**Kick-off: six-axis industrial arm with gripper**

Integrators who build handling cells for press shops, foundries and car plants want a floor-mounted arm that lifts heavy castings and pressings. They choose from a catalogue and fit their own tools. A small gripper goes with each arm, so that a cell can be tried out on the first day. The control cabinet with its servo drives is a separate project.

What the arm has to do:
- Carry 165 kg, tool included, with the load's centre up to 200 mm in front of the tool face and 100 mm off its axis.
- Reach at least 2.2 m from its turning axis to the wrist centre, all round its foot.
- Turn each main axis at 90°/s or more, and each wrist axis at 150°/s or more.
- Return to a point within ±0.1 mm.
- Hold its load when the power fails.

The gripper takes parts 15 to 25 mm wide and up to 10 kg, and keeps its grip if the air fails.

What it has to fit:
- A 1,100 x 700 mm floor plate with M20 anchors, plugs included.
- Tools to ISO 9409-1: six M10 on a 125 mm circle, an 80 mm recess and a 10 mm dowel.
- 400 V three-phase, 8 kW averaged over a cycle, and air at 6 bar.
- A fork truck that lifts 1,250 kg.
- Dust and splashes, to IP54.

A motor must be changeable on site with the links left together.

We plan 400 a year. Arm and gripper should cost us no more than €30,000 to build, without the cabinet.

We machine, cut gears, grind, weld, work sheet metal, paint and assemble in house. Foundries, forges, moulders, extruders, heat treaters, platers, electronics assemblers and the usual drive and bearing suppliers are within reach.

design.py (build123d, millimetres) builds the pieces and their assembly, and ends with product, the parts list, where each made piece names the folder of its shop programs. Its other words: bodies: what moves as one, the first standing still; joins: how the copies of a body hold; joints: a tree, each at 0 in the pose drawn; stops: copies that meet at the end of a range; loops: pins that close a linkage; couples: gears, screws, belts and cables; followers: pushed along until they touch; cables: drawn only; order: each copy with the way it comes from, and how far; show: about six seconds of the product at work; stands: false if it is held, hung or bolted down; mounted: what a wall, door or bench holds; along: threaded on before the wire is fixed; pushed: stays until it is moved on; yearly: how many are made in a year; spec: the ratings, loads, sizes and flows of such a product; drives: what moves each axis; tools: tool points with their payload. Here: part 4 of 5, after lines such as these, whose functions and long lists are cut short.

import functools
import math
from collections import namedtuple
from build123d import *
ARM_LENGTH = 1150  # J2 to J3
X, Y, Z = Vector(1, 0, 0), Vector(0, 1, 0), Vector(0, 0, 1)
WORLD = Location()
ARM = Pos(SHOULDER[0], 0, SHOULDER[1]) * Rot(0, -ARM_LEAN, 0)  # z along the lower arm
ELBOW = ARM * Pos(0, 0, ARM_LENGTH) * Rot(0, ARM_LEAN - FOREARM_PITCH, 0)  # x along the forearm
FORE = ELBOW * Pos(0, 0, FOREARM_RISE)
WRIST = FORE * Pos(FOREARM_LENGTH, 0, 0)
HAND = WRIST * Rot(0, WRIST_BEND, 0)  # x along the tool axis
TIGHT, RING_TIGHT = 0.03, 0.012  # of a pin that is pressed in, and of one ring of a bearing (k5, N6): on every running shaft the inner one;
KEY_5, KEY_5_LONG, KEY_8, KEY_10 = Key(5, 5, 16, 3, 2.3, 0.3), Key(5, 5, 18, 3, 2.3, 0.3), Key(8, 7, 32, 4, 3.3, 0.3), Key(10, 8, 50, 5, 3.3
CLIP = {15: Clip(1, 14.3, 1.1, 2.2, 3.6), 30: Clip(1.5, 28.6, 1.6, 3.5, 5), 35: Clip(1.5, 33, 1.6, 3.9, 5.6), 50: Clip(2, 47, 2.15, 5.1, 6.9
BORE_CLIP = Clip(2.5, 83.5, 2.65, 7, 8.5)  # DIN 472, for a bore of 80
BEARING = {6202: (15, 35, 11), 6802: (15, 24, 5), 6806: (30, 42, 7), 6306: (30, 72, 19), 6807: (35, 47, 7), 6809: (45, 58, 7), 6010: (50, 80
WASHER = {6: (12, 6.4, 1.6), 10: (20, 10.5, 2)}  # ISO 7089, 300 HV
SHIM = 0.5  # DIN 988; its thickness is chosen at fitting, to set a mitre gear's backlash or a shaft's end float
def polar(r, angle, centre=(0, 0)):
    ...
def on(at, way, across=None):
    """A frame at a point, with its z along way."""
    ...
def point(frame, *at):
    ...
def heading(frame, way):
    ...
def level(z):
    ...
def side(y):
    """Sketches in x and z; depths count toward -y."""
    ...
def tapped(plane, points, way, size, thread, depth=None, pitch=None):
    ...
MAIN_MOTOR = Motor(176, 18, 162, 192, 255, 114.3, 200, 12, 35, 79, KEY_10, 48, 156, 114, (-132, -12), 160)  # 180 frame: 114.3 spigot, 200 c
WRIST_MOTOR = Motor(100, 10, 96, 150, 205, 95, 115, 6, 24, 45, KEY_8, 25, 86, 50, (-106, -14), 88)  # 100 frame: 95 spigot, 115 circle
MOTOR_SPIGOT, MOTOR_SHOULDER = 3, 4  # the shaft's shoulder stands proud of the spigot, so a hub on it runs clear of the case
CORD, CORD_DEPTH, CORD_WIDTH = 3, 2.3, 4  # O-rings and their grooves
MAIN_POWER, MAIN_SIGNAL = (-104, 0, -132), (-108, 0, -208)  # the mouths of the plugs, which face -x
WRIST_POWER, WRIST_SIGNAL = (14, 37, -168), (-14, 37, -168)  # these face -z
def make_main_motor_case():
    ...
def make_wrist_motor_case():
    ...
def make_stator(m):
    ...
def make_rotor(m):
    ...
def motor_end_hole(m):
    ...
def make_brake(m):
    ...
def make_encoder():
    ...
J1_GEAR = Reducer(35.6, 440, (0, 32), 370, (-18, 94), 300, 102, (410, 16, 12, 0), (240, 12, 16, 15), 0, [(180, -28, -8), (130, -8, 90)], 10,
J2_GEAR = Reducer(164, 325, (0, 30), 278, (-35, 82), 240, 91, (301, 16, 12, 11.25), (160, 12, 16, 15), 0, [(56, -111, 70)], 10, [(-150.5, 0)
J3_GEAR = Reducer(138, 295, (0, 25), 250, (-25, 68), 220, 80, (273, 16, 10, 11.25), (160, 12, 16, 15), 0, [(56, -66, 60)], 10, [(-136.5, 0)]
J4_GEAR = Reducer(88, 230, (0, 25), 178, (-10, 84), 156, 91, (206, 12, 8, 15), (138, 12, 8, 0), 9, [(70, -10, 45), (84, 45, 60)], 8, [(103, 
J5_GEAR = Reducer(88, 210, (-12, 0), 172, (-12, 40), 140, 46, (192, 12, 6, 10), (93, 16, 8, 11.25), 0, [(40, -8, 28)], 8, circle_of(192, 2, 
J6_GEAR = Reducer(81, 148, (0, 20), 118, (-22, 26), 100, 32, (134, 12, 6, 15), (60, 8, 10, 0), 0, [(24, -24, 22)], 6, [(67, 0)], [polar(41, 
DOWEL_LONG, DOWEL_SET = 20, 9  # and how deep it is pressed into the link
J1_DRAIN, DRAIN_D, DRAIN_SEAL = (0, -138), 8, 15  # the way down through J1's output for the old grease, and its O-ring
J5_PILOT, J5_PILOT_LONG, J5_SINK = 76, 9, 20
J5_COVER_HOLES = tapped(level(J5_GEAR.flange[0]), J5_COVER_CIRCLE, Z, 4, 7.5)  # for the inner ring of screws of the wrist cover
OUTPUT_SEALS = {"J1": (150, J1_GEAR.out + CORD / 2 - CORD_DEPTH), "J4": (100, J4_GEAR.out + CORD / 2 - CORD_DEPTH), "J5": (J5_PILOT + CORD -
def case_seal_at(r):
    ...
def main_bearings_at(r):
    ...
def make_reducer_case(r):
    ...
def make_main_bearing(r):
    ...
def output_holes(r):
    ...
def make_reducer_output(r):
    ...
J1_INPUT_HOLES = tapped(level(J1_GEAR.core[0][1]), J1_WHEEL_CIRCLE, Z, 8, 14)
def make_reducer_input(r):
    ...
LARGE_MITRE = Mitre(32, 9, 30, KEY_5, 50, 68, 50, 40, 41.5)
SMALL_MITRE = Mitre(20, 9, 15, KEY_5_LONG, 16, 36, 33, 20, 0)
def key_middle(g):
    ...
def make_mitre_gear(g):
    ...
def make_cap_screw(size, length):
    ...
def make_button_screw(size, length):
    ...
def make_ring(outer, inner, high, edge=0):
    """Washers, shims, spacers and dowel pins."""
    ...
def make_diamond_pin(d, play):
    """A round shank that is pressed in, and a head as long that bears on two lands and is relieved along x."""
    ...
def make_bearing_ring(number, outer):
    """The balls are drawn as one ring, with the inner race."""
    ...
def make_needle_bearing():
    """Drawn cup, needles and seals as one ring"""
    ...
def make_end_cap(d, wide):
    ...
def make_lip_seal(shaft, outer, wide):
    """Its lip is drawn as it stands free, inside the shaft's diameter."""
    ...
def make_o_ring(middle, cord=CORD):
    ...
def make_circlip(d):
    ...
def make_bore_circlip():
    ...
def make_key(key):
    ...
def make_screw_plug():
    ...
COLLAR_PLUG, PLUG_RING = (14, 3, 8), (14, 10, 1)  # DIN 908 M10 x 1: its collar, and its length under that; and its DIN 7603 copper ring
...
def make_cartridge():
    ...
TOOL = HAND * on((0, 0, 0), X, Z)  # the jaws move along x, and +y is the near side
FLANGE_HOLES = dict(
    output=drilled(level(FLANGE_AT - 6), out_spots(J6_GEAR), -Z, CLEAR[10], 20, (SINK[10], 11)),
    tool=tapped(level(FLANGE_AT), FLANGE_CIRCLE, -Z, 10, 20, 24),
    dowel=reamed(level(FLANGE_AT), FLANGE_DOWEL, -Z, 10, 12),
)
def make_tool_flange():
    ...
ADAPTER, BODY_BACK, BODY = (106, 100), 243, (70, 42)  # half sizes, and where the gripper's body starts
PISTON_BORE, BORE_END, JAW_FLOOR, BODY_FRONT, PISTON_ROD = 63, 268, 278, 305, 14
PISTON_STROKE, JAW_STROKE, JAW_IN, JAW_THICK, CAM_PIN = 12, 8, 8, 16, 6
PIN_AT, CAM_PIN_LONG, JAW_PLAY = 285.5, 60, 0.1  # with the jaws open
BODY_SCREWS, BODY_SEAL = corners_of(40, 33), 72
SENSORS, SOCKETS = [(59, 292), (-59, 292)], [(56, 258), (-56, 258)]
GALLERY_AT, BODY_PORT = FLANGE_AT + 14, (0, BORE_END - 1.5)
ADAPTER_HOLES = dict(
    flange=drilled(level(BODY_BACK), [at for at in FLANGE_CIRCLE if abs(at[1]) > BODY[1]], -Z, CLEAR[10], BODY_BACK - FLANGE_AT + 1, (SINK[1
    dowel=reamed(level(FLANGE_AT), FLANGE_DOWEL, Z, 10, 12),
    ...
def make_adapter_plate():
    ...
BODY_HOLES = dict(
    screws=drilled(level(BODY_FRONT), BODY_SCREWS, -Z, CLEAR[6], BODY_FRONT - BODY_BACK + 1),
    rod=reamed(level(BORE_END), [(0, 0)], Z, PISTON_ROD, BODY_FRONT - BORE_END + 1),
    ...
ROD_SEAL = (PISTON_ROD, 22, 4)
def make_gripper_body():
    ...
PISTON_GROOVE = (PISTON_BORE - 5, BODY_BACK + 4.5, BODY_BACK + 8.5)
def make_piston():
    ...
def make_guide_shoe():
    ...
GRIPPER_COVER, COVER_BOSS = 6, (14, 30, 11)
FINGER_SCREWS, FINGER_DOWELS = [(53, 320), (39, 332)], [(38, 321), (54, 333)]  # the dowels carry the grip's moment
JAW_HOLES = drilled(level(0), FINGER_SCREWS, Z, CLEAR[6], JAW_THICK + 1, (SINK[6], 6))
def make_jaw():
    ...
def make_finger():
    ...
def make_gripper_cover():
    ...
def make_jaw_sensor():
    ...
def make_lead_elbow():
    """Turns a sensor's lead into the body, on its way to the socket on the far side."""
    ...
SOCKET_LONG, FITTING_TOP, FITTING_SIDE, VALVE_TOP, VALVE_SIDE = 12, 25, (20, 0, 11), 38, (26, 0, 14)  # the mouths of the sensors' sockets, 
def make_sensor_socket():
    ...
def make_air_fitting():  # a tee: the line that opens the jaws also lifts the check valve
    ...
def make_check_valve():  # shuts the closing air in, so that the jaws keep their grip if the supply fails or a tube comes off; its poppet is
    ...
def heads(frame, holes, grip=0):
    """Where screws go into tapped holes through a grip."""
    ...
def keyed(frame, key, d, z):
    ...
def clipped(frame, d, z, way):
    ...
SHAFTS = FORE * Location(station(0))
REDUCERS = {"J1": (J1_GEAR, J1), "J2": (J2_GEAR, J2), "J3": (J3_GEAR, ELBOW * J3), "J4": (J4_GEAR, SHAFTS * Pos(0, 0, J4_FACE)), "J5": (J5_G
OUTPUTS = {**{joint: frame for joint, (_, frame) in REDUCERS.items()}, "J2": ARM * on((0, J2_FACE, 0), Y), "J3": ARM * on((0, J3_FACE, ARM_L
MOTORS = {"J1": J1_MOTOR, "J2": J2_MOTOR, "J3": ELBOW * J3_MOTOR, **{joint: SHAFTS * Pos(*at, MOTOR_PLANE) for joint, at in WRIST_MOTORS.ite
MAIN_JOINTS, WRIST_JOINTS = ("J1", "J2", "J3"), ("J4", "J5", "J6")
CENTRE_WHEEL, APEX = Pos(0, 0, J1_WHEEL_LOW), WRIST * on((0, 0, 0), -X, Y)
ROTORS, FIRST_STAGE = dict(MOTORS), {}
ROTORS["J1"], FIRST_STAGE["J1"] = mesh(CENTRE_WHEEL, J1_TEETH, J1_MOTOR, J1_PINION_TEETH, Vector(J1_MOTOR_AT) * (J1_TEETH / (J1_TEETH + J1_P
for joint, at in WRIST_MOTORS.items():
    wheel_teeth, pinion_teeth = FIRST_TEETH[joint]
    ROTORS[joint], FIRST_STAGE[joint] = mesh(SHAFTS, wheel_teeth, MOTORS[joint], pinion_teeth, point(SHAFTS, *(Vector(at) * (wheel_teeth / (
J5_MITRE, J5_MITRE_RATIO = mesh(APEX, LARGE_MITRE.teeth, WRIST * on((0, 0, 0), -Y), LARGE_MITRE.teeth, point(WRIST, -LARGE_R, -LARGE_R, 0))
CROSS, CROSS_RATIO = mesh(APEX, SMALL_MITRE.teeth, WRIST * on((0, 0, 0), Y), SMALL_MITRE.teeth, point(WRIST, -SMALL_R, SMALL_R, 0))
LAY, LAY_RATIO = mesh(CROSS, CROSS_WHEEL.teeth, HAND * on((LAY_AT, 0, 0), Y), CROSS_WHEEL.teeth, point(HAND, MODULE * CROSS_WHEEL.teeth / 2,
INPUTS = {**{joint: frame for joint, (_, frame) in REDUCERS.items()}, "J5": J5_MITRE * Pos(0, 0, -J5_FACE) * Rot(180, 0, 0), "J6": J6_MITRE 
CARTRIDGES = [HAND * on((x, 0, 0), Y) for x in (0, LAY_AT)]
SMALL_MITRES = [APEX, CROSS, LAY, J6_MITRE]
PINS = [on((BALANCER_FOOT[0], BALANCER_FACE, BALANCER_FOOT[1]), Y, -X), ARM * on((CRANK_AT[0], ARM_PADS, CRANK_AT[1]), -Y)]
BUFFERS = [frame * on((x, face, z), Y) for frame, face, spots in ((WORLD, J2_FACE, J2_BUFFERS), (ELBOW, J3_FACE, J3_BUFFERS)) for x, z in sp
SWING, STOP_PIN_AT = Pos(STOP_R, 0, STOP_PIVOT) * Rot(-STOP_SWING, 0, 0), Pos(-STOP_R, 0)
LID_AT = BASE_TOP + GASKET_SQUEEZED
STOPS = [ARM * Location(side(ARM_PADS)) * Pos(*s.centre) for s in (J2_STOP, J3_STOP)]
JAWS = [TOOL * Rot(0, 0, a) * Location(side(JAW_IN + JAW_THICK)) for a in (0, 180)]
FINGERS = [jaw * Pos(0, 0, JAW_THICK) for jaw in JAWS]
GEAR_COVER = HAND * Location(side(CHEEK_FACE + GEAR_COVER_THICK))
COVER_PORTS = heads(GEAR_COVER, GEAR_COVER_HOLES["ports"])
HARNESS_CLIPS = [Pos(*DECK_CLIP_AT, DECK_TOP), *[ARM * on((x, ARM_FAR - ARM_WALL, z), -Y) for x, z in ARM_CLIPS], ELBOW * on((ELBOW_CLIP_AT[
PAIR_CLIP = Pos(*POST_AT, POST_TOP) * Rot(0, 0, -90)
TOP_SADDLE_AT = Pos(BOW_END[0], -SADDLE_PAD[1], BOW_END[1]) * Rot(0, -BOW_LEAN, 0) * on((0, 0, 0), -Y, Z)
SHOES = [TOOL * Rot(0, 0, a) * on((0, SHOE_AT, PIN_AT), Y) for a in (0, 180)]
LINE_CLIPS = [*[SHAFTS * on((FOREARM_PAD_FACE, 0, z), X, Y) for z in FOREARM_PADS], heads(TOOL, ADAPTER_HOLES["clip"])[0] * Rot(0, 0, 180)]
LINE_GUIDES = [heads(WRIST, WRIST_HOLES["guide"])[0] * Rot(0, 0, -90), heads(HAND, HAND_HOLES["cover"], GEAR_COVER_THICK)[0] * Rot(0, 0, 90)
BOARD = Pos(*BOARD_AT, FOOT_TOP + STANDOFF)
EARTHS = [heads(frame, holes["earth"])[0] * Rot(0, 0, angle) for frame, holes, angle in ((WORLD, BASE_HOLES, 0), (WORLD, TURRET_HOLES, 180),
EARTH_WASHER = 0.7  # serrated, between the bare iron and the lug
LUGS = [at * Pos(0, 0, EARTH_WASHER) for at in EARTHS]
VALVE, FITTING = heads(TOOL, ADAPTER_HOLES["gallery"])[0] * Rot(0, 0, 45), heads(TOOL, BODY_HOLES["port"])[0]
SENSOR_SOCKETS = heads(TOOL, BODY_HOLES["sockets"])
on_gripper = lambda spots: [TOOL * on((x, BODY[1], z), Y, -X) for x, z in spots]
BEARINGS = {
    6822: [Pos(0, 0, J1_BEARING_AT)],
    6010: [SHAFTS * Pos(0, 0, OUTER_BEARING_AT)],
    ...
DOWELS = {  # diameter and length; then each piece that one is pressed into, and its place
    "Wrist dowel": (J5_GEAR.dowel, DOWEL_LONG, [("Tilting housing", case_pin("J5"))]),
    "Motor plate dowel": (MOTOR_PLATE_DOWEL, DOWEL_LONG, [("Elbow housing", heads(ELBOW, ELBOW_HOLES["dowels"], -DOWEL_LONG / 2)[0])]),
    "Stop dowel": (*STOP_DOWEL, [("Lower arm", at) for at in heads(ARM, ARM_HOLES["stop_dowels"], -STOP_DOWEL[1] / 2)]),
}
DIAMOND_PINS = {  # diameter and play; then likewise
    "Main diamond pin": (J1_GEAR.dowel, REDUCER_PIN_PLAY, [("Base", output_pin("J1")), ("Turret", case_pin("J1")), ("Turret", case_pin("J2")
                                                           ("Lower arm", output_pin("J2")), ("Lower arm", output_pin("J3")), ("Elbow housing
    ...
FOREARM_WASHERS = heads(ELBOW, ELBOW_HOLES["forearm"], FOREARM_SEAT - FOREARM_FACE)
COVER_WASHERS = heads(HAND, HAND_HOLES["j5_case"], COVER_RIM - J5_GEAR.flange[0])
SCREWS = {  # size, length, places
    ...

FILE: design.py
    "Cover screw": (6, 16, heads(WORLD, BASE_HOLES["lid"], GASKET_SQUEEZED + SHEET) + heads(WORLD, BASE_HOLES["guard"], SHEET)),
    "Panel screw": (6, 16, heads(WORLD, BASE_HOLES["panel"], GASKET_SQUEEZED + PANEL_THICK)),
    "Entry screw": (5, 25, heads(WORLD, BASE_HOLES["entry"], ENTRY_SIZE[2])),
    "Socket screw": (4, 8, heads(CONNECTORS, PANEL_HOLES, 4)),
    "Earth screw": (6, 12, [at * Pos(0, 0, 1) for at in LUGS]),
    "Saddle screw": (6, 12, heads(WORLD, BASE_HOLES["saddle"], 2)),
    "Board screw": (3, 20, heads(WORLD, BASE_HOLES["board"], STANDOFF + 1.6)),
    "Battery screw": (5, 10, heads(WORLD, BASE_HOLES["battery"], 3)),
    "Harness clip screw": (8, 16, [at * Pos(0, 0, 2) for at in HARNESS_CLIPS]),
    "Top saddle screw": (6, 12, heads(WORLD, TURRET_HOLES["saddle"], 2)),
    "Pair clip screw": (6, 12, heads(WORLD, TURRET_HOLES["post"], 2)),
    "Line clip screw": (6, 12, [at * Pos(0, 0, 2) for at in LINE_CLIPS]),
    "Guide screw": (5, 12, heads(WRIST, WRIST_HOLES["guide"], 2)),
    "Bracket screw": (6, 16, heads(ELBOW, ELBOW_HOLES["bracket"], BRACKET_THICK)),
    "Motor plate screw": (6, 25, heads(SHAFTS, MOTOR_PLATE_HOLES["screws"], -10)),
    "Wrist motor screw": (6, 20, heads(SHAFTS, MOTOR_PLATE_HOLES["motors"], WRIST_MOTOR.plate)),
    "Wrist pinion screw": (8, 20, [at for joint in WRIST_JOINTS for at in heads(ROTORS[joint], motor_end_hole(WRIST_MOTOR), 4)]),
    "Forearm screw": (10, 35, [at * Pos(0, 0, WASHER[10][2]) for at in FOREARM_WASHERS]),
    "J4 case screw": (8, 35, heads(SHAFTS, FOREARM_HOLES["j4_case"], J4_GEAR.flange[1] - J4_GEAR.sunk)),
    "J4 output screw": (8, 30, heads(OUTPUTS["J4"], output_holes(J4_GEAR), NECK_SEAT - J4_OUT)),
    "J5 output screw": (8, 50, heads(OUTPUTS["J5"], output_holes(J5_GEAR), -J5_SINK)),
    "Wrist cover screw": (6, 35, [at * Pos(0, 0, WASHER[6][2]) for at in COVER_WASHERS]),
    "Crown screw": (4, 16, heads(REDUCERS["J5"][1], J5_COVER_HOLES, COVER_HIGH - CROWN_HOLES.sink[1])),
    "Cartridge screw": (5, 10, heads(HAND, HAND_HOLES["cartridges"], 3)),
    "Gear cover screw": (5, 20, [LINE_GUIDES[1] * Pos(0, 0, 2), *heads(HAND, HAND_HOLES["cover"], GEAR_COVER_THICK)[1:]]),
    "J6 case screw": (6, 30, heads(HAND, HAND_HOLES["j6_case"], J6_GEAR.flange[1])),
    "J6 output screw": (10, 25, heads(TOOL, FLANGE_HOLES["output"], -11)),
    "Tool screw": (10, 30, heads(TOOL, ADAPTER_HOLES["flange"], -ADAPTER_HOLES["flange"].sink[1])),
    "Gripper screw": (6, 80, heads(TOOL, ADAPTER_HOLES["body"], BODY_FRONT + GRIPPER_COVER - BODY_BACK)),
    "Finger screw": (6, 25, [at for jaw in JAWS for at in heads(jaw, JAW_HOLES, -6)]),
    "Sensor screw": (3, 10, heads(TOOL, BODY_HOLES["small_screws"], 4)),
}
PLUGS = [(body, at) for body, frame, holes, names in (
    ("base", WORLD, BASE_HOLES, ("drain", "floor")), ("turret", WORLD, TURRET_HOLES, ("j1_inlet", "j1_outlet", "j2_ports")), ("elbow", ELBOW, ELBOW_HOLES, ("j3_ports", "gear_inlet", "gear_outlet")),
    ("elbow", SHAFTS, FOREARM_HOLES, ("inlet", "outlet")), ("wrist", WRIST, WRIST_HOLES, ("inlet", "outlet")), ("hand", HAND, HAND_HOLES, ("inlet", "outlet")),
) for name in names for at in heads(frame, holes[name], -0.8)]


def dowels(name):
    d, long, seats = DOWELS[name]
    return [at * make_ring(d, 0, long, d / 10) for _, at in seats]


def diamond_pins(name):
    d, play, seats = DIAMOND_PINS[name]
    return [at * make_diamond_pin(d, play) for _, at in seats]


def screws(name):
    size, length, places = SCREWS[name]
    return [at * make_cap_screw(size, length) for at in places]


def rings(number, outer):
    return [at * make_bearing_ring(number, outer) for at in BEARINGS[number]]


def main_bearings(joint):
    r, frame = REDUCERS[joint]
    bearing = make_main_bearing(r)
    return [frame * Pos(0, 0, z) * bearing for z in main_bearings_at(r)]


def case_seal(joint):
    r, frame = REDUCERS[joint]
    return frame * Pos(0, 0, case_seal_at(r)) * make_o_ring(r.case_d - 2 * CORD_DEPTH + CORD)


def output_seal(joint):
    d, z = OUTPUT_SEALS[joint]
    return OUTPUTS[joint] * Pos(0, 0, z) * make_o_ring(d)


def each(piece, places):
    return [at * piece for at in places]


if __name__ == "__main__":
    main, small = [MOTORS[j] for j in MAIN_JOINTS], [MOTORS[j] for j in WRIST_JOINTS]
    assembly = Compound(children=[
        WORLD * make_base(),  # Base-1
        Pos(0, 0, LID_AT) * make_box_lid(),  # Box lid-1
        Pos(0, 0, LID_AT + SHEET) * make_rating_plate(),  # Rating plate-1
        Pos(0, 0, BASE_TOP) * make_gasket(*LID_GASKET),  # Lid gasket-1
        PANEL * make_gasket(*PANEL_GASKET),  # Panel gasket-1
        *each(make_ring(*GASKET_SPACER, GASKET_SQUEEZED), heads(WORLD, BASE_HOLES["lid"]) + heads(WORLD, BASE_HOLES["panel"])),  # Gasket spacer
        ENTRY * make_cable_entry(),  # Cable entry-1
        SWING * make_swing_stop(),  # Swing stop-1
        heads(WORLD, BASE_HOLES["pivot"], -PIVOT_LONG - 1)[0] * make_pivot_pin(),  # Pivot pin-1
        WORLD * make_front_guard(),  # Front guard-1
        CONNECTORS * make_connector_plate(),  # Connector plate-1
        CONNECTORS * Pos(*POWER_SOCKET, PANEL_THICK) * make_socket(POWER_SOCKET),  # Power socket-1
        CONNECTORS * Pos(*SIGNAL_SOCKET, PANEL_THICK) * make_socket(SIGNAL_SOCKET),  # Signal socket-1
        *each(make_air_union(), [CONNECTORS * Pos(*at) for at in AIR_UNIONS]),  # Air union
        *each(make_union_nut(), [CONNECTORS * Pos(*at) for at in AIR_UNIONS]),  # Union nut
        *each(make_earth_lug(), LUGS),  # Earth lug
        *each(make_ring(11, 6.4, EARTH_WASHER), EARTHS),  # Earth washer
        Pos(SADDLE_AT, 0, FOOT_TOP) * make_saddle_clip(*SADDLE),  # Saddle clip-1
        BOARD * make_encoder_board(),  # Encoder board-1
        *each(make_ring(6, 3.2, STANDOFF), heads(WORLD, BASE_HOLES["board"])),  # Board spacer
        Pos(*BATTERY_AT, FOOT_TOP) * make_battery_pack(),  # Battery pack-1
        WORLD * make_cable_sleeve(),  # Cable sleeve-1
        Pos(0, 0, SLEEVE_GROOVE[1] + CORD_WIDTH / 2) * make_o_ring(SLEEVE_GROOVE[0] + CORD),  # Sleeve O-ring-1
        WORLD * make_turret(),  # Turret-1
        STOP_PIN_AT * make_stop_pin(),  # Stop pin-1
        STOP_PIN_AT * Pos(0, 0, STOP_PIN_LOW) * make_ring(STOP_SLEEVE[0], STOP_NECK - 1, STOP_SLEEVE[1], 1.5),  # Stop sleeve-1
        WORLD * make_side_plate(),  # Side plate-1
        *each(make_button_screw(10, 20), heads(WORLD, TURRET_HOLES["plate"], SHEET)),  # Side plate screw
        *each(make_p_clip(HARNESS_D, 8), HARNESS_CLIPS),  # Harness clip
        TOP_SADDLE_AT * make_saddle_clip(*TOP_SADDLE),  # Top saddle clip-1
        PAIR_CLIP * make_p_clip(PAIR_D, 6),  # Pair clip-1
        CENTRE_WHEEL * make_centre_wheel(),  # Centre wheel-1
        ROTORS["J1"] * make_pinion(J1_PINION),  # J1 pinion-1
        J1_MOTOR * make_pinion_sleeve(),  # Pinion sleeve-1
        ROTORS["J1"] * Pos(0, 0, MAIN_MOTOR.reach + 1) * make_ring(44, 13.5, 4),  # J1 pinion washer-1
        Pos(0, 0, J1_SEAL_AT) * make_lip_seal(SLEEVE_D, 110, 12),  # Sleeve seal-1
        *each(make_main_motor_case(), main),  # Main motor case
        *each(make_stator(MAIN_MOTOR), main),  # Main motor stator
        *each(make_brake(MAIN_MOTOR), main),  # Main motor brake
        *each(make_encoder(), [at * Pos(0, 0, -MAIN_MOTOR.length) for at in main]),  # Main motor encoder
        *each(make_rotor(MAIN_MOTOR), [ROTORS[j] for j in MAIN_JOINTS]),  # Main motor rotor
        *each(make_key(KEY_10), [keyed(ROTORS[j], KEY_10, MAIN_MOTOR.shaft, MAIN_MOTOR.key_at) for j in MAIN_JOINTS]),  # Main motor key
        *each(make_o_ring(MAIN_MOTOR.seal), [at * Pos(0, 0, CORD / 2 - CORD_DEPTH) for at in main]),  # Main motor O-ring
        *each(make_wrist_motor_case(), small),  # Wrist motor case
        *each(make_stator(WRIST_MOTOR), small),  # Wrist motor stator
        *each(make_brake(WRIST_MOTOR), small),  # Wrist motor brake
        *each(make_encoder(), [at * Pos(0, 0, -WRIST_MOTOR.length) for at in small]),  # Wrist motor encoder
        *each(make_rotor(WRIST_MOTOR), [ROTORS[j] for j in WRIST_JOINTS]),  # Wrist motor rotor
        *each(make_key(KEY_8), [keyed(ROTORS[j], KEY_8, WRIST_MOTOR.shaft, WRIST_MOTOR.key_at) for j in WRIST_JOINTS]),  # Wrist motor key
        *each(make_o_ring(WRIST_MOTOR.seal), [at * Pos(0, 0, MOTOR_SPIGOT + CORD / 2 - CORD_DEPTH) for at in small]),  # Wrist motor O-ring
        REDUCERS["J1"][1] * make_reducer_case(J1_GEAR),  # J1 reducer case-1
        OUTPUTS["J1"] * make_reducer_output(J1_GEAR),  # J1 reducer output-1
        INPUTS["J1"] * make_reducer_input(J1_GEAR),  # J1 reducer input-1
        *main_bearings("J1"),  # J1 main bearing
        case_seal("J1"),  # J1 O-ring-1
        output_seal("J1"),  # J1 output O-ring-1
        OUTPUTS["J1"] * Pos(*J1_DRAIN, OUTPUT_SEALS["J1"][1]) * make_o_ring(DRAIN_SEAL),  # Drain O-ring-1
        REDUCERS["J2"][1] * make_reducer_case(J2_GEAR),  # J2 reducer case-1
        OUTPUTS["J2"] * make_reducer_output(J2_GEAR),  # J2 reducer output-1
        INPUTS["J2"] * make_reducer_input(J2_GEAR),  # J2 reducer input-1
        *main_bearings("J2"),  # J2 main bearing
        case_seal("J2"),  # J2 O-ring-1
        REDUCERS["J3"][1] * make_reducer_case(J3_GEAR),  # J3 reducer case-1
        OUTPUTS["J3"] * make_reducer_output(J3_GEAR),  # J3 reducer output-1
        INPUTS["J3"] * make_reducer_input(J3_GEAR),  # J3 reducer input-1
        *main_bearings("J3"),  # J3 main bearing
        case_seal("J3"),  # J3 O-ring-1
        REDUCERS["J4"][1] * make_reducer_case(J4_GEAR),  # J4 reducer case-1
        OUTPUTS["J4"] * make_reducer_output(J4_GEAR),  # J4 reducer output-1
        INPUTS["J4"] * make_reducer_input(J4_GEAR),  # J4 reducer input-1
        *main_bearings("J4"),  # J4 main bearing
        case_seal("J4"),  # J4 O-ring-1
        output_seal("J4"),  # J4 output O-ring-1
        REDUCERS["J5"][1] * make_reducer_case(J5_GEAR),  # J5 reducer case-1
        OUTPUTS["J5"] * make_reducer_output(J5_GEAR),  # J5 reducer output-1
        INPUTS["J5"] * make_reducer_input(J5_GEAR),  # J5 reducer input-1
        *main_bearings("J5"),  # J5 main bearing
        case_seal("J5"),  # J5 O-ring-1
        output_seal("J5"),  # J5 output O-ring-1
        REDUCERS["J6"][1] * make_reducer_case(J6_GEAR),  # J6 reducer case-1
        OUTPUTS["J6"] * make_reducer_output(J6_GEAR),  # J6 reducer output-1
        INPUTS["J6"] * make_reducer_input(J6_GEAR),  # J6 reducer input-1
        *main_bearings("J6"),  # J6 main bearing
        case_seal("J6"),  # J6 O-ring-1
        ARM * make_lower_arm(),  # Lower arm-1

        STOPS[0] * make_stop_block(J2_STOP),  # J2 stop block-1
        STOPS[1] * make_stop_block(J3_STOP),  # J3 stop block-1
        *each(make_buffer_post(BUFFER_STEP), BUFFERS[:3]),  # Buffer post
        BUFFERS[3] * make_buffer_post(SHORT_STEP),  # Short buffer post-1
        *each(make_buffer(), [at * Pos(0, 0, step) for at, step in zip(BUFFERS, [BUFFER_STEP] * 3 + [SHORT_STEP])]),  # Buffer
        BALANCER * make_balancer_barrel(),  # Balancer barrel-1
        BALANCER * Pos(0, 0, BALANCER_SPAN) * make_balancer_rod(),  # Balancer rod-1
        PINS[0] * make_balancer_pin(FOOT_GRIP),  # Foot pin-1
        PINS[1] * make_balancer_pin(CRANK_GRIP),  # Crank pin-1
        ELBOW * make_elbow_housing(),  # Elbow housing-1
        ELBOW * Location(side(BRACKET_FACE)) * make_cable_bracket(),  # Cable bracket-1
        SHAFTS * make_motor_plate(),  # Motor plate-1
        *dowels("Motor plate dowel"),  # Motor plate dowel
        *diamond_pins("Motor plate diamond pin"),  # Motor plate diamond pin
        ROTORS["J4"] * make_pinion(PINIONS["J4"]),  # J4 pinion-1
        ROTORS["J5"] * make_pinion(PINIONS["J5"]),  # J5 pinion-1
        ROTORS["J6"] * make_pinion(PINIONS["J6"]),  # J6 pinion-1
        BEARINGS[6807][0] * Pos(0, 0, BEARING[6807][2]) * make_end_cap(*END_CAP),  # End cap-1
        *each(make_ring(28, 9, 3), [ROTORS[j] * Pos(0, 0, WRIST_MOTOR.reach + 1) for j in WRIST_JOINTS]),  # Wrist pinion washer
        SHAFTS * make_forearm(),  # Forearm-1
        *each(make_p_clip(LINES_D, 6), LINE_CLIPS),  # Line clip
        *each(make_p_clip(LINES_D, 5), LINE_GUIDES),  # Line guide
        *each(make_ring(*WASHER[10]), FOREARM_WASHERS),  # Forearm washer
        SHAFTS * make_wheel(J4_WHEEL),  # J4 wheel-1
        SHAFTS * make_wheel(J5_WHEEL),  # J5 wheel-1
        SHAFTS * make_wheel(J6_WHEEL),  # J6 wheel-1
        SHAFTS * make_shaft(OUTER_SHAFT),  # Outer shaft-1
        SHAFTS * make_shaft(MIDDLE_SHAFT),  # Middle shaft-1
        SHAFTS * make_shaft(INNER_SHAFT),  # Inner shaft-1
        *each(make_needle_bearing(), [SHAFTS * Pos(0, 0, z) for z in STEADIES]),  # Needle bearing
        SHAFTS * Pos(0, 0, OUTER_BEARING_END) * make_bore_circlip(),  # Bore circlip-1
        SHAFTS * Pos(0, 0, NOSE_SEAL_AT) * make_lip_seal(*NOSE_SEAL),  # Gear box seal-1
        SHAFTS * on((0, 0, J4_SEAL_AT + 8), -Z) * make_lip_seal(55, 72, 8),  # Outer shaft seal-1
        WRIST * make_wrist_body(),  # Wrist body-1
        WRIST * NECK * Pos(0, 0, J4_OUT) * make_bearing_spacer(),  # Bearing spacer-1
        WRIST * NECK * Pos(0, 0, J4_OUT + 1) * make_lip_seal(35, 52, 7),  # Middle shaft seal-1
        CARTRIDGES[0] * Pos(0, 0, HEAD_FAR - 7) * make_lip_seal(*BEARING[6809]),  # Cheek seal-1
        *each(make_mitre_gear(LARGE_MITRE), [APEX, J5_MITRE]),  # Large mitre gear
        *each(make_mitre_gear(SMALL_MITRE), SMALL_MITRES),  # Small mitre gear
        *each(make_ring(42, 30, SHIM), [at * Pos(0, 0, LARGE_MITRE.back - SHIM) for at in (APEX, J5_MITRE)]),  # Large shim
        *each(make_ring(21, 15, SHIM), [SHAFTS * Pos(0, 0, J6_WHEEL.start - SHIM), *[at * Pos(0, 0, SMALL_MITRE.back - SHIM) for at in SMALL_MITRES[1:]]]),  # Small shim
        HAND * make_tilting_housing(),  # Tilting housing-1
        HAND * on((0, J5_FACE + J5_GEAR.flange[0], 0), -Y) * make_wrist_cover(),  # Wrist cover-1
        *each(make_ring(*WASHER[6]), COVER_WASHERS),  # Wrist cover washer
        GEAR_COVER * make_gear_cover(),  # Gear cover-1
        *each(make_ring(*PLUG_RING), COVER_PORTS),  # Plug ring
        *each(make_collar_plug(), [at * Pos(0, 0, PLUG_RING[2]) for at in COVER_PORTS]),  # Cover plug
        *each(make_cartridge(), CARTRIDGES),  # Cartridge
        *each(make_shaft(SPINDLE), [CROSS, LAY]),  # Spindle
        *each(make_wheel(CROSS_WHEEL), [CROSS, LAY]),  # Cross wheel
        *[keyed(SHAFTS, *seat) * make_key(KEY_5) for shaft in (OUTER_SHAFT, MIDDLE_SHAFT) for seat in shaft.keys],  # Shaft key
        keyed(J5_MITRE, KEY_5, 30, key_middle(LARGE_MITRE)) * make_key(KEY_5),  # Shaft key-5
        *[keyed(at, *SPINDLE.keys[0]) * make_key(KEY_5_LONG) for at in SMALL_MITRES],  # Spindle key
        *[keyed(at, *SPINDLE.keys[1]) * make_key(KEY_5_LONG) for at in (CROSS, LAY)],  # Spindle key
        keyed(SHAFTS, *INNER_SHAFT.keys[0]) * make_key(KEY_5_LONG),  # Spindle key-7
        clipped(SHAFTS, 50, J4_WHEEL.start, -1) * make_circlip(50),  # Circlip 50-1
        *[clipped(at, 35, PIN_END, 1) * make_circlip(35) for at in PINS],  # Circlip 35
        clipped(SHAFTS, 30, J5_WHEEL.start, -1) * make_circlip(30),  # Circlip 30-1
        *[clipped(at, 30, LARGE_MITRE.front, -1) * make_circlip(30) for at in (APEX, J5_MITRE)],  # Circlip 30
        *[clipped(at, 15, SMALL_MITRE.front, -1) * make_circlip(15) for at in SMALL_MITRES],  # Circlip 15
        *[clipped(at, 15, CROSS_WHEEL.start, 1) * make_circlip(15) for at in (CROSS, LAY)],  # Circlip 15
        clipped(SHAFTS, 15, J6_WHEEL.start - SHIM, -1) * make_circlip(15),  # Circlip 15-7
        *dowels("Wrist dowel"),  # Wrist dowel
        *dowels("Stop dowel"),  # Stop dowel
        *diamond_pins("Main diamond pin"),  # Main diamond pin
        *diamond_pins("Wrist diamond pin"),  # Wrist diamond pin
        *diamond_pins("J6 diamond pin"),  # J6 diamond pin
        *rings(6913, True),  # Outer ring 6913
        *rings(6913, False),  # Inner ring 6913
        *rings(6807, True),  # Outer ring 6807
        *rings(6807, False),  # Inner ring 6807
        *rings(6822, True),  # Outer ring 6822
        *rings(6822, False),  # Inner ring 6822
        *rings(6010, True),  # Outer ring 6010
        *rings(6010, False),  # Inner ring 6010
        *rings(6806, True),  # Outer ring 6806
        *rings(6806, False),  # Inner ring 6806
        *rings(6306, True),  # Outer ring 6306
        *rings(6306, False),  # Inner ring 6306
        *rings(6802, True),  # Outer ring 6802
        *rings(6802, False),  # Inner ring 6802
        *rings(6809, True),  # Outer ring 6809
        *rings(6809, False),  # Inner ring 6809
        *rings(6202, True),  # Outer ring 6202
        *rings(6202, False),  # Inner ring 6202
        TOOL * make_tool_flange(),  # Tool flange-1
        *diamond_pins("Tool diamond pin"),  # Tool diamond pin
        TOOL * make_adapter_plate(),  # Adapter plate-1
        TOOL * make_gripper_body(),  # Gripper body-1
        TOOL * Pos(0, 0, BODY_BACK + CORD_DEPTH - CORD / 2) * make_o_ring(BODY_SEAL),  # Gripper O-ring-1
        TOOL * Pos(0, 0, BORE_END) * make_lip_seal(*ROD_SEAL),  # Rod seal-1
        TOOL * make_piston(),  # Piston-1
        TOOL * Pos(0, 0, PISTON_GROOVE[1] + CORD_WIDTH / 2) * make_o_ring(PISTON_GROOVE[0] + CORD),  # Piston O-ring-1
        TOOL * on((0, -CAM_PIN_LONG / 2, PIN_AT), Y) * make_ring(CAM_PIN, 0, CAM_PIN_LONG, 0.6),  # Cam pin-1
        *each(make_guide_shoe(), SHOES),  # Guide shoe
        *each(make_jaw(), JAWS),  # Jaw
        *each(make_finger(), FINGERS),  # Finger
        *each(make_ring(6, 0, 30, 0.6), [jaw * Pos(*at, 1) for jaw in JAWS for at in FINGER_DOWELS]),  # Finger dowel
        TOOL * Pos(0, 0, BODY_FRONT) * make_gripper_cover(),  # Gripper cover-1
        *each(make_jaw_sensor(), on_gripper(SENSORS)),  # Jaw sensor
        *each(make_lead_elbow(), on_gripper(SOCKETS)),  # Lead elbow
        *each(make_sensor_socket(), SENSOR_SOCKETS),  # Sensor socket
        FITTING * make_air_fitting(),  # Air fitting-1
        VALVE * make_check_valve(),  # Check valve-1
        *each(make_screw_plug(), [at for _, at in PLUGS]),  # Screw plug
        *screws("J1 case screw"),  # J1 case screw
        *screws("J1 output screw"),  # J1 output screw
        *screws("Centre wheel screw"),  # Centre wheel screw
        *screws("Sleeve screw"),  # Sleeve screw
        *screws("Main motor screw"),  # Main motor screw
        *screws("Pinion sleeve screw"),  # Pinion sleeve screw
        *screws("Stop pin screw"),  # Stop pin screw
        *screws("J1 pinion screw"),  # J1 pinion screw
        *screws("J2 case screw"),  # J2 case screw
        *screws("Arm screw"),  # Arm screw
        *screws("J3 case screw"),  # J3 case screw
        *screws("Stop screw"),  # Stop screw
        *screws("Pin screw"),  # Pin screw
        *screws("Cover screw"),  # Cover screw
        *screws("Panel screw"),  # Panel screw
        *screws("Entry screw"),  # Entry screw
        *screws("Socket screw"),  # Socket screw
        *screws("Earth screw"),  # Earth screw
        *screws("Saddle screw"),  # Saddle screw
        *screws("Board screw"),  # Board screw
        *screws("Battery screw"),  # Battery screw
        *screws("Harness clip screw"),  # Harness clip screw
        *screws("Top saddle screw"),  # Top saddle screw
        *screws("Pair clip screw"),  # Pair clip screw
        *screws("Line clip screw"),  # Line clip screw
        *screws("Guide screw"),  # Guide screw
        *screws("Bracket screw"),  # Bracket screw
        *screws("Motor plate screw"),  # Motor plate screw
        *screws("Wrist motor screw"),  # Wrist motor screw
        *screws("Wrist pinion screw"),  # Wrist pinion screw
        *screws("Forearm screw"),  # Forearm screw
        *screws("J4 case screw"),  # J4 case screw
        *screws("J4 output screw"),  # J4 output screw
        *screws("J5 output screw"),  # J5 output screw
        *screws("Wrist cover screw"),  # Wrist cover screw
        *screws("Crown screw"),  # Crown screw
        *screws("Cartridge screw"),  # Cartridge screw
        *screws("Gear cover screw"),  # Gear cover screw
        *screws("J6 case screw"),  # J6 case screw
        *screws("J6 output screw"),  # J6 output screw
        *screws("Tool screw"),  # Tool screw
        *screws("Gripper screw"),  # Gripper screw
        *screws("Finger screw"),  # Finger screw
        *screws("Sensor screw"),  # Sensor screw
    ])


# ---------------------------------------------------------------- the harness
# Rails, all from the cabinet through the two sockets in the base:
#   400 V three-phase servo drives, one a motor: J1 to J3 18 A rated and 50 A peak on 4 x 4 mm2; J4 to J6 6 A and 18 A on 4 x 1.5 mm2. Power socket, one cable to each motor's power plug.
#   24 V, 8 A for the six brakes: a pair in each power cable, from its drive's brake output. The cabinet's two-channel stop circuit cuts the drives and this rail, and the brakes close.
#   5 V, 1 A for the six encoders, with their data pairs (which carry the windings' temperature too): signal socket, encoder board, one cable to each motor's signal plug.
#   3.6 V, 1 mA keeps the encoders' turn counts: battery pack, encoder board, a pair in each encoder cable. A capacitor on the board bridges five minutes, to change the pack.
#   24 V, 0.1 A for the two jaw sensors: signal socket, one lead to each sensor's socket, read by the cabinet's inputs.
#   Air at 6 bar from a 5/2 valve in the cabinet: two unions, two tubes to the gripper; the closing one through the check valve, the opening one to the tee and the valve's pilot.
#   Protective earth, 4 mm2: from the power socket to a stud on each of base, turret, lower arm and elbow housing; each motor has a core of its own.
def stop_at(body, frame, at, way):
    return body, point(frame, *at), heading(frame, way)


def beside(way, offset):
    """One cable's points along a bundle's way, at an offset that follows the bends; a stop may add an angle by which the bundle's lay has turned."""
    points, across, last = [], Y, way[0][2]
    for body, at, run, *lay in way:
        if last.cross(run).length > 1e-6:
            across = across.rotate(Axis((0, 0, 0), last.cross(run)), last.get_angle(run))
        if lay:
            across = across.rotate(Axis((0, 0, 0), run), *lay)
        points.append((body, at + across * offset[0] + run.cross(across) * offset[1], run))
        last = run
    return points


def in_pair_clip(aside, up=0):
    return stop_at("turret", PAIR_CLIP * Pos(aside, 0, up), p_clip_eye(PAIR_D, 6), Y)


def out_of_box(seat):
    return [stop_at("base", ENTRY, (*seat[0], z), -Z) for z in (ENTRY_SIZE[2], -BOX_WALL)]


def from_panel(x, y, z=PANEL_THICK - 14):
    return [stop_at("base", CONNECTORS, (x, y, z), -Z)]


def on_turret(*stops):
    return [stop_at("turret", WORLD, at, way) for at, way in stops]


def on_tool(*stops):
    return [stop_at("tool", TOOL, at, way) for at, way in stops]


def cable(d, *ways, finish="black rubber"):
    return {"d": d, "finish": finish, "through": [[body, tuple(at), tuple(run)] for way in ways for body, at, run in way]}


# J1 twists the loom between the saddle in the base and the one on the web. All its leads are PUR robot cables rated for a torsion of +-360 degrees a metre, and the air tubes are polyurethane.
# Between the saddles they lie greased and untied. They are clamped with J1 at zero, at marks that leave the bow as slack. Under each saddle a rubber wrap packs the bundle tight; it is not drawn
UP_THE_SLEEVE = [
    stop_at("base", WORLD, (SADDLE_AT, 0, FOOT_TOP + SADDLE[1] / 2), X),
    stop_at("base", WORLD, (-72, 0, 38), X),
    stop_at("base", WORLD, (0, 0, 110), Z),
    stop_at("turret", WORLD, (0, 0, SLEEVE_TOP), Z),
    stop_at("turret", WORLD, (BOW_BELLY[0], -16, BOW_BELLY[1]), (0, -0.3, 1)),
    stop_at("turret", TOP_SADDLE_AT, (0, 0, TOP_SADDLE[1] / 2), X),
]
# Past the top saddle the trunk lies still: it turns down behind J1's motor and through the arch, in a long lay.
TRUNK_LAY = -27  # from stop to stop
TO_THE_DECK = on_turret(((-159, -52, 566), (-0.45, -0.3, -1)), ((-145, -66, 486), (0.55, -0.05, -1)), ((-114, -57, 422), (0.4, 0.45, -1)), ((-76, 9, 366), (0.3, 1, -0.25)))
TO_THE_DECK += [stop_at("turret", HARNESS_CLIPS[0], p_clip_eye(HARNESS_D, 8), Y)]
TRUNK = beside(UP_THE_SLEEVE, (14, 0)) + [
    *[(*stop, TRUNK_LAY) for stop in TO_THE_DECK],
    stop_at("turret", WORLD, (-10, 320, 350), (0.45, 1, 0.3)),
    stop_at("turret", WORLD, (160, 430, 480), (0.8, 0, 0.6)),
    stop_at("lower arm", ARM, (0, 304, 0), -Y),
    stop_at("lower arm", ARM, (0, ARM_MID + 12, 76), Z),
    stop_at("lower arm", ARM, (0, ARM_MID + 12, 180), Z),
    *[stop_at("lower arm", at, p_clip_eye(HARNESS_D, 8), Y) for at in HARNESS_CLIPS[1:3]],
    stop_at("lower arm", ARM, (0, ARM_MID + 12, ARM_LENGTH - 180), Z),
    stop_at("lower arm", ARM, (0, ARM_MID + 12, ARM_LENGTH - 76), Z),
    stop_at("lower arm", ARM, (0, 304, ARM_LENGTH), Y),
    stop_at("elbow", ELBOW, (70, 395, 115), (0.7, 0, 1)),
    stop_at("elbow", ELBOW, (170, 270, 255), (0, -1, 0.35)),
    stop_at("elbow", HARNESS_CLIPS[3], p_clip_eye(HARNESS_D, 8), -Y),
    stop_at("elbow", ELBOW, (-110, 160, 280), -X),
]
TO_SHOULDER, TO_ELBOW = TRUNK[:-11], TRUNK[:-2]
# Beyond the forearm's second clip the four tool lines are one jacketed spiral line. It is gripped on both sides of each wrist joint, so that each has slack of its own:
# J4 a retractile coil of 1.5 m beside the forearm, of which it draws 0.65; J5 a bow over its axis; J6 a coil of 1.2 m beside the hand, of which a full turn either way lays 0.75 round the tool flange.
COIL_PITCH, J4_COIL, J4_COIL_AT, J6_COIL, J6_COIL_AT = 14, (34, 7), (672, 128), (24, 8), 172  # radius and turns, and place
HAND_EYE = Plane(HAND).to_local_coords(point(LINE_GUIDES[1], *p_clip_eye(LINES_D, 5)))


def coil(body, frame, r, turns):
    """About a frame's z, from its +x side."""
    return [stop_at(body, frame * Rot(0, 0, 90 * k), (r, 0, COIL_PITCH * k / 4), (0, r, COIL_PITCH / 2 / math.pi)) for k in range(4 * turns + 1)]


LINES = [
    stop_at("elbow", ELBOW, (225, 150, 262), (1, -0.9, -0.1)),
    *[stop_at("elbow", at, p_clip_eye(LINES_D, 6), Y) for at in LINE_CLIPS[:2]],
    *coil("elbow", FORE * on((*J4_COIL_AT, 0), X, Z), *J4_COIL),
    stop_at("elbow", FORE, (J4_FACE + 60, 145, 30), (1, -0.5, 0)),
    stop_at("wrist", LINE_GUIDES[0], p_clip_eye(LINES_D, 5), Y),
    stop_at("wrist", WRIST, (-85, 145, 16), (1, 1.2, 0)),
    stop_at("hand", HAND, (20, 190, -30), (1, 0, -0.2)),
    stop_at("hand", LINE_GUIDES[1], p_clip_eye(LINES_D, 5), -Y),
    *coil("hand", HAND * on((J6_COIL_AT, HAND_EYE.Y + J6_COIL[0], HAND_EYE.Z), Z, -Y), *J6_COIL),
    stop_at("tool", LINE_CLIPS[2], p_clip_eye(LINES_D, 6), -Y),
]
IN_TRUNK = {"J3": ((0, 0), polar(13, 150)), "J4": (polar(12, 0), polar(13, 180)), "J5": (polar(12, 55), polar(13, 210)), "J6": (polar(12, 110), polar(13, 240))}  # power, encoder
IN_SLEEVE = {"J1": ((-18, -14), (-31, -6)), "J2": ((-18, 14), (-31, 6))}
TO_PLUGS = {  # power, encoder
    "J1": (on_turret(((-101, -69, 605), (-1, 0, 0.2)), ((-159, -108, 590), (-0.25, -1, -0.5))), on_turret(((-157, -116, 624), (-0.3, -1, 0.5)))),
    "J2": (on_turret(((-164, -88, 552), (-0.45, -0.45, -1)), ((-140, -112, 436), (0.55, -0.1, -1))) + [in_pair_clip(-3.4)] + on_turret(((62, -108, 430), (0.6, -0.45, 1)), ((100, -165, 520), (0.15, -0.5, 1))),
           on_turret(((-159, -99, 552), (-0.45, -0.4, -1)), ((-137, -122, 437), (0.55, -0.1, -1))) + [in_pair_clip(6.6)] + on_turret(((74, -116, 420), (0.7, -0.6, 1)), ((110, -215, 490), (0.1, -0.5, 1)))),
    "J3": ([stop_at("elbow", ELBOW, (-222, 90, 175), (-0.2, -1, -0.7)), stop_at("elbow", ELBOW, (-212, -40, 62), (0.1, -1, -0.7))], [stop_at("elbow", ELBOW, (-238, 90, 170), (-0.2, -1, -0.7)), stop_at("elbow", ELBOW, (-200, -90, 36), (0.2, -1, -0.3))]),
    "J4": ([stop_at("elbow", ELBOW, (-184, 135, 250), -Y)], [stop_at("elbow", ELBOW, (-180, 110, 264), -Y)]),
    "J5": ([stop_at("elbow", ELBOW, (-197, 120, 236), -Y), stop_at("elbow", ELBOW, (-197, -10, 224), -Y)], [stop_at("elbow", ELBOW, (-208, 120, 226), -Y), stop_at("elbow", ELBOW, (-208, -30, 222), -Y)]),
    "J6": ([stop_at("elbow", ELBOW, (-184, 44, 342), -Y)], [stop_at("elbow", ELBOW, (-196, 30, 342), -Y)]),
}
BOARD_PLUGS = {joint: (10, 13.6 * k - 34) for k, joint in enumerate(MAIN_JOINTS + WRIST_JOINTS)}
BOARD_INLET, BOARD_BATTERY, PLUG_HIGH = (-22, -14), (-22, 34), 9


def motor_cables(k, joint):
    big, carrier = joint in MAIN_JOINTS, "turret" if joint in IN_SLEEVE else "elbow"
    ways = [beside(UP_THE_SLEEVE, at) for at in IN_SLEEVE[joint]] if joint in IN_SLEEVE else [beside(TRUNK, at) for at in IN_TRUNK[joint]]
    plugs = [stop_at(carrier, MOTORS[joint], at, X if big else Z) for at in ((MAIN_POWER, MAIN_SIGNAL) if big else (WRIST_POWER, WRIST_SIGNAL))]
    x, y = BOARD_PLUGS[joint]
    socket = from_panel(POWER_SOCKET[0] + 30 - 14 * k, 0) + out_of_box(ENTRY_POWER[joint])
    board = [stop_at("base", BOARD, (x, y, PLUG_HIGH), Z), stop_at("base", WORLD, (-392, 86, 76 + 7 * k), -Y)] + out_of_box(ENTRY_THIN[joint])
    return [cable(ENTRY_POWER[joint][1], socket, ways[0], TO_PLUGS[joint][0], plugs[:1]), cable(6, board, ways[1], TO_PLUGS[joint][1], plugs[1:])]


def tool_line(name, start, in_trunk, in_clips, end):
    d = ENTRY_THIN[name][1]
    return cable(d, start, out_of_box(ENTRY_THIN[name]), beside(TO_ELBOW, in_trunk), beside(LINES, in_clips), end, finish="white plastic" if d == 6 else "grey rubber")


TO_PORTS = [on_tool(((45, -114, 246), (-1, 0, 0.4))) + [stop_at("tool", VALVE, VALVE_SIDE, -X)], on_tool(((64, -88, 272), (0, 1, 0.25))) + [stop_at("tool", FITTING, FITTING_SIDE, -X)]]
TO_SOCKETS = [on_tool(((62, -100, 254), (0, 1, 0.7))), on_tool(((44, -116, 268), (-1, 0, 1)), ((-26, -104, 282), (-1, 0.4, -0.3)))]
CABLES = [c for k, joint in enumerate(MAIN_JOINTS + WRIST_JOINTS) for c in motor_cables(k, joint)]
CABLES += [tool_line(f"air {k}", from_panel(*union, -18) + [stop_at("base", WORLD, (-395, 88, 84 + 12 * way), -Y)], polar(13, a), (way * 3.2, 0), end)
           for k, union, a, way, end in zip((1, 2), AIR_UNIONS, (270, 300), (1, -1), TO_PORTS)]
CABLES += [tool_line(f"sensor {k}", from_panel(SIGNAL_SOCKET[0] + 16, 6 * way), polar(18.5, a), (0, way * 4.6), end + [stop_at("tool", socket, (0, 0, SOCKET_LONG), -Z)])
           for k, socket, a, way, end in zip((1, 2), SENSOR_SOCKETS, (165, 195), (1, -1), TO_SOCKETS)]
CABLES += [cable(6, [stop_at("tool", FITTING, (0, 0, FITTING_TOP), Z)], on_tool(((0, -138, BODY_PORT[1]), -Y), ((0, -161, 244), -Z)), [stop_at("tool", VALVE, (0, 0, VALVE_TOP), -Z)], finish="white plastic")]
CABLES += [cable(3, [stop_at("tool", elbow, (0, 0, -12), -Z), stop_at("tool", socket, (0, 0, -6), Z)]) for elbow, socket in zip(on_gripper(SOCKETS), SENSOR_SOCKETS)]
CABLES += [cable(3, [stop_at("tool", sensor, (0, -8, 3.5), -Y), stop_at("tool", socket, (math.copysign(3, -x), 6, 3.5), -Y)]) for sensor, socket, (x, _) in zip(on_gripper(SENSORS), on_gripper(SOCKETS), SENSORS)]
CABLES += [
    cable(9, from_panel(SIGNAL_SOCKET[0] - 10, 0), [stop_at("base", WORLD, (-402, 112, 98), Y), stop_at("base", BOARD, (*BOARD_INLET, PLUG_HIGH), -Z)], finish="grey rubber"),
    cable(4, [stop_at("base", BOARD, (*BOARD_BATTERY, PLUG_HIGH), Z), stop_at("base", WORLD, (-388, 110, 126), -Y)], out_of_box(ENTRY_THIN["battery"]),
          [stop_at("base", WORLD, at, X) for at in ((SADDLE_AT, 48, 66), (0, 70, 50), (200, *BATTERY_WAY), (BATTERY_AT[0] - BATTERY_HALF, *BATTERY_WAY))], finish="red rubber"),
]
TO_EARTHS = {
    "base": [],
    "turret": beside(UP_THE_SLEEVE, (-6, 21)) + on_turret(((-153, -86, 544), (-0.4, -0.55, -1)), ((-129, -114, 441), (0.55, -0.1, -1))) + [in_pair_clip(3.6, 6.6)]
    + on_turret(((54, -116, 432), (0.6, -0.45, 1)), ((110, -170, 500), (0.5, -0.3, 1)), ((180, -110, 526), (0.35, 1, 0.1))),
    "lower arm": beside(TO_SHOULDER, polar(18.5, 255)) + [stop_at("lower arm", ARM, (22, 215, -24), -Y)],
    "elbow": beside(TRUNK[:-1], polar(18.5, 285)) + [stop_at("elbow", ELBOW, (2, 162, 256), (0, -1, -0.3))],
}
CABLES += [cable(4, from_panel(POWER_SOCKET[0] + 48, 6 * k - 9), [stop_at("base", WORLD, (-398, -40, 100 + 5 * k), Y)] + out_of_box(ENTRY_THIN[body]) + way if way else [], [stop_at(body, lug, (0, 22, 3), -Y)], finish="green rubber")
           for k, ((body, way), lug) in enumerate(zip(TO_EARTHS.items(), LUGS))]

# ---------------------------------------------------------------- the product
WHITE, BLACK, STEEL = "#f1f1ee paint", "#232126 paint", "ground steel"
IRON, GEAR_STEEL, ALLOY = "ductile iron", "case-hardening steel 16MnCr5", "aluminium 6061-T6"

MADE = {  # material, finish
    "Base": (IRON, WHITE), "Turret": (IRON, WHITE), "Lower arm": (IRON, "#e9eae2 paint"), "Elbow housing": (IRON, WHITE), "Forearm": ("aluminium A356", WHITE), "Wrist body": (IRON, WHITE), "Tilting housing": (IRON, WHITE),
    **dict.fromkeys(("Box lid", "Front guard", "Connector plate", "Side plate", "Cable bracket", "J2 stop block", "J3 stop block"), ("mild steel S235", WHITE)),
    **dict.fromkeys(("Motor plate", "Wrist cover", "Gear cover", "Rating plate"), (ALLOY, WHITE)),
    **dict.fromkeys(("Centre wheel", "J1 pinion", "J4 pinion", "J5 pinion", "J6 pinion", "J4 wheel", "J5 wheel", "J6 wheel", "Cross wheel", "Large mitre gear", "Small mitre gear"), (GEAR_STEEL, STEEL)),
    **dict.fromkeys(("Outer shaft", "Middle shaft", "Spindle"), ("alloy steel 42CrMo4", "bright steel")), "Inner shaft": ("hardened shaft steel", STEEL),
    **dict.fromkeys(("Foot pin", "Crank pin", "Swing stop"), ("alloy steel 42CrMo4", WHITE)), "Jaw": ("alloy steel 42CrMo4", "blackened steel"),
    **dict.fromkeys(("Buffer post", "Short buffer post"), ("alloy steel 42CrMo4", "blackened steel")), **dict.fromkeys(("Lid gasket", "Panel gasket"), ("foam", "black rubber")),
    **dict.fromkeys(("Cable sleeve", "Pinion sleeve", "Cartridge"), ("steel C45", "bright steel")), "Piston": ("steel C45", "nickel steel"),
    "Tool flange": ("alloy steel 42CrMo4", "nickel steel"), "Bearing spacer": (ALLOY, "aluminium"), "Guide shoe": ("phosphor bronze", "bronze"),
    "Adapter plate": (ALLOY, "anodised aluminium"), "Gripper body": (ALLOY, "#d9c075 anodised aluminium"), "Gripper cover": (ALLOY, "#d9c075 anodised aluminium"),
    "Stop pin": ("structural steel S355", WHITE), "Finger": ("steel C45", "zinc steel"), "Encoder board": ("FR4", "green"),
}
PIECES = {name: {"folder": name.lower().replace(" ", "_"), "material": material, "finish": finish} for name, (material, finish) in MADE.items()}
PIECES["Lower arm"]["inside"] = "#2a2a28 paint"


def buy(name, sold_as, material, finish, grams=None, holes=None, **more):
    PIECES[name] = {"bought": sold_as, "material": material, "finish": finish, **({"grams": grams} if grams else {}), **more}
    if holes:
        PIECES[name]["threads"] = [{"male": False, "d": holes.tap, "pitch": holes.pitch, "from": tuple(at), "to": tuple(at + holes.way * holes.thread)} for at in holes.spots]


for kind, m, sold_as, grams in (
    ("Main", MAIN_MOTOR, "AC servo motor 400 V 5.5 kW, 35 N m at 1500 rpm, 3300 rpm at most, with 24 V brake of 72 N m and absolute encoder", (6900, 9500, 6500, 4300, 200)),
    ("Wrist", WRIST_MOTOR, "AC servo motor 400 V 2.5 kW, 8 N m at 3000 rpm, 4500 rpm at most, with 24 V brake of 10 N m and absolute encoder", (2000, 2700, 1600, 900, 200)),
):
    buy(f"{kind} motor case", sold_as, "aluminium A380", BLACK, grams[0])
    buy(f"{kind} motor stator", sold_as, "electrical steel M270-35A", "copper", grams[1])
    buy(f"{kind} motor rotor", sold_as, "steel C45", "bright steel", grams[2], motor_end_hole(m))
    buy(f"{kind} motor brake", sold_as, "steel C45", "zinc steel", grams[3])
    buy(f"{kind} motor encoder", sold_as, "PBT-GF30", "black plastic", grams[4])
for joint, kind, rated, case, output in (("J1", "hollow ", 3140, 35, 38), ("J2", "", 4900, 18, 36), ("J3", "", 3720, 11, 27), ("J4", "hollow ", 1000, 6.5, 9.5), ("J5", "", 1000, 4, 5.4), ("J6", "", 520, 1.9, 2.8)):
    r = REDUCERS[joint][0]
    sold_as = f"{kind}cycloidal reducer {r.ratio} to 1, {rated} N m, flange {r.flange_d}, with main bearings and seals"
    buy(f"{joint} reducer case", sold_as, "alloy steel 42CrMo4", WHITE, 1000 * case, J5_COVER_HOLES if r is J5_GEAR else None)
    buy(f"{joint} reducer output", sold_as, "alloy steel 42CrMo4", STEEL, 1000 * output, None if r is J5_GEAR else output_holes(r))
    buy(f"{joint} reducer input", sold_as, GEAR_STEEL, STEEL, None, J1_INPUT_HOLES if r is J1_GEAR else None)
    buy(f"{joint} main bearing", sold_as, "bearing steel 100Cr6", STEEL)
    buy(f"{joint} O-ring", f"O-ring {r.case_d - 2 * CORD_DEPTH:.0f} x 3, NBR", "rubber NBR", "black rubber")
for name, d in (("Sleeve", SLEEVE_GROOVE[0]), ("Main motor", MAIN_MOTOR.seal - CORD), ("Wrist motor", WRIST_MOTOR.seal - CORD), ("Gripper", BODY_SEAL - CORD), ("Piston", PISTON_GROOVE[0]),
                ("Drain", DRAIN_SEAL - CORD), *((f"{joint} output", d - CORD) for joint, (d, _) in OUTPUT_SEALS.items())):
    buy(f"{name} O-ring", f"O-ring {d:.0f} x 3, NBR", "rubber NBR", "black rubber")
for name, size in (("Sleeve", "90 x 110 x 12"), ("Gear box", "55 x 85 x 8"), ("Outer shaft", "55 x 72 x 8"), ("Middle shaft", "35 x 52 x 7"), ("Cheek", "45 x 58 x 7")):
    buy(f"{name} seal", f"rotary shaft seal {size}, type A, FKM", "rubber FKM", "brown rubber")
for number, (d, across, wide) in BEARING.items():
    for ring in ("Outer", "Inner"):
        buy(f"{ring} ring {number}", f"deep groove ball bearing {number}{'-2RS' * (number in (6913, 6807))} C3, {d} x {across} x {wide}", "bearing steel 100Cr6", STEEL)
for d, c in CLIP.items():
    buy(f"Circlip {d}", f"shaft circlip DIN 471 {d} x {c.thick}, groove {c.groove} x {c.slot}", "spring steel", "blackened spring steel", flexible=True)
for name, key in (("Main motor", KEY_10), ("Wrist motor", KEY_8), ("Shaft", KEY_5), ("Spindle", KEY_5_LONG)):
    buy(f"{name} key", f"parallel key DIN6885 A {key.wide} x {key.high} x {key.long}, steel C45", "steel C45", "bright steel")
buy("Bore circlip", f"bore circlip DIN 472 80 x {BORE_CLIP.thick}, groove {BORE_CLIP.groove} x {BORE_CLIP.slot}", "spring steel", "blackened spring steel", flexible=True)
for name in ("Balancer barrel", "Balancer rod"):
    buy(name, "nitrogen gas spring balancer with jacket reservoir, pulling 14.5 to 21.5 kN, stroke 220, bushed eyes 35, with a valve to charge and to empty it in place", "steel C45", BLACK if "barrel" in name else "chrome")
for name, (size, length, _) in SCREWS.items():
    PIECES[name] = {"bought": f"ISO4762 M{size}x{length}", "finish": WHITE if name in ("Forearm screw", "J4 case screw", "J4 output screw", "Cover screw", "Bracket screw", "Pin screw") else "zinc steel" if name == "Gripper screw" else "blackened steel"}
PIECES["Top saddle screw"]["bought"] += " precoated with thread lock"  # the loom works on them at every swing of J1
PIECES["Side plate screw"] = {"bought": "ISO7380 M10x20", "finish": WHITE}
PIECES.update({name: {"bought": f"ISO2338 {d}x{long}"} for name, (d, long, *_) in DOWELS.items()})
PIECES.update({"Forearm washer": {"bought": "ISO7089 M10", "finish": WHITE}, "Wrist cover washer": {"bought": "ISO7089 M6", "finish": "blackened steel"}})
male = lambda d, pitch, z0, z1: [{"male": True, "d": d, "pitch": pitch, "from": [0, 0, z0], "to": [0, 0, z1]}]
for name, size in (("Cam pin", f"{CAM_PIN} x {CAM_PIN_LONG}"), ("Finger dowel", "6 x 30")):
    buy(name, f"hardened dowel pin ISO 8734 {size}", "bearing steel 100Cr6", STEEL)
for name, (d, play, _) in DIAMOND_PINS.items():
    buy(name, f"hardened and ground diamond locating pin, shank {d + TIGHT:g} x {DOWEL_SET}, head {d - play:g} x {DOWEL_SET}", "bearing steel 100Cr6", STEEL)
buy("Screw plug", "taper screw plug DIN 906 M10 x 1, coated with sealant, hexagon socket 5", "mild steel S235", "blackened steel", 4, threads=male(10, 1, 0, -8))
buy("Cover plug", "screw plug DIN908 M10x1, steel, hexagon socket 5", "mild steel S235", "zinc steel", 7.3, threads=male(10, 1, 0, -COLLAR_PLUG[2]))
buy("Plug ring", "flat sealing ring DIN 7603 10 x 14 x 1, copper, for M10", "copper", "copper")
buy("Pivot pin", f"hardened pull dowel ISO 8735 {PIVOT_D} m6 x {PIVOT_LONG}, with M8 thread and air flat", "bearing steel 100Cr6", STEEL, None, PIVOT_THREAD)
buy("Air fitting", "one-touch air run tee, male M5, for 6 mm tube", "brass C360", "nickel", 18, threads=male(5, 0.8, 0, -4))
buy("Check valve", "pilot-operated air check valve, male M10 x 1, one-touch ports for 6 mm tube, 10 bar", "brass C360", "nickel", 45, threads=male(10, 1, 0, -7))
buy("Air union", "one-touch bulkhead union M14 x 1, for 6 mm tube", "brass C360", "nickel", 25, threads=male(UNION_THREAD, 1, PANEL_THICK, -18))
buy("Union nut", "bulkhead nut M14 x 1", "brass C360", "nickel", None, tapped(level(0), [(0, 0)], -Z, UNION_THREAD, 4, pitch=1))
buy("Rod seal", "pneumatic rod seal 14 x 22 x 4, NBR", "rubber NBR", "black rubber")
buy("Buffer", "polyurethane sleeve 70 x 39 x 28, 90 Shore A", "TPU", "#e6e0c8 plastic")
buy("Stop sleeve", "polyurethane sleeve 40 x 29 x 20, 90 Shore A", "TPU", "#e6e0c8 plastic")
buy("Needle bearing", "drawn cup needle bearing HK1516-2RS, 15 x 21 x 16", "bearing steel 100Cr6", STEEL, 14)
buy("End cap", "rubber-covered sealing cap 47 x 4, NBR", "rubber NBR", "black rubber")
buy("Large shim", "shim ring DIN 988 30 x 42 x 0.5", "spring steel", "bright steel")
buy("Small shim", "shim ring DIN 988 15 x 21 x 0.5", "spring steel", "bright steel")
buy("Gasket spacer", "spacer sleeve 8 x 6.2 x 4, steel", "mild steel S235", "zinc steel")
buy("Cable entry", "split cable entry frame 24B with gasket and rubber inserts for 20 cables, IP54", "PA6-GF30", "black plastic", 150)
buy("J1 pinion washer", "large washer DIN 440 M12", "mild steel S235", "zinc steel")
buy("Wrist pinion washer", "large washer DIN 440 M8", "mild steel S235", "zinc steel")
buy("Board spacer", "spacer sleeve 6 x 3.2 x 12, nylon", "PA6", "white plastic")
buy("Harness clip", "P-clip 42 mm, rubber-lined steel, M8", "mild steel S235", "blackened steel")
buy("Pair clip", "P-clip 20 mm, rubber-lined steel, M6", "mild steel S235", "zinc steel")
buy("Line clip", "P-clip 16 mm, rubber-lined steel, M6", "mild steel S235", "zinc steel")
buy("Line guide", "P-clip 16 mm, rubber-lined steel, M5", "mild steel S235", "zinc steel")
buy("Saddle clip", "saddle clip 76 x 50, rubber-lined steel, 2 x M6", "mild steel S235", "zinc steel")
buy("Top saddle clip", "saddle clip 48 x 70, rubber-lined steel, 2 x M6", "mild steel S235", "zinc steel")
buy("Earth washer", "serrated lock washer DIN 6798 A M6", "spring steel", "zinc steel")
buy("Earth lug", "ring terminal M6, 4 mm2", "copper", "tin")
buy("Power socket", "heavy-duty panel connector 24B, keyed, 690 V, 70 A power and 16 A brake modules", "aluminium A380", "grey paint", 480)
buy("Signal socket", "heavy-duty panel connector 6B, keyed, 24 pins, 250 V, 10 A", "aluminium A380", "grey paint", 220)
buy("Battery pack", "encoder backup battery box, sealed to IP65, four lithium thionyl chloride D cells, 3.6 V, with fuse and protection", "ABS", "black plastic", 720)
buy("Jaw sensor", "inductive proximity sensor 24 V PNP, 8 mm barrel on a block", "PBT-GF30", "black plastic", 14)
buy("Lead elbow", "angled cable outlet for a 3 mm lead, on a block", "PBT-GF30", "black plastic", 4)
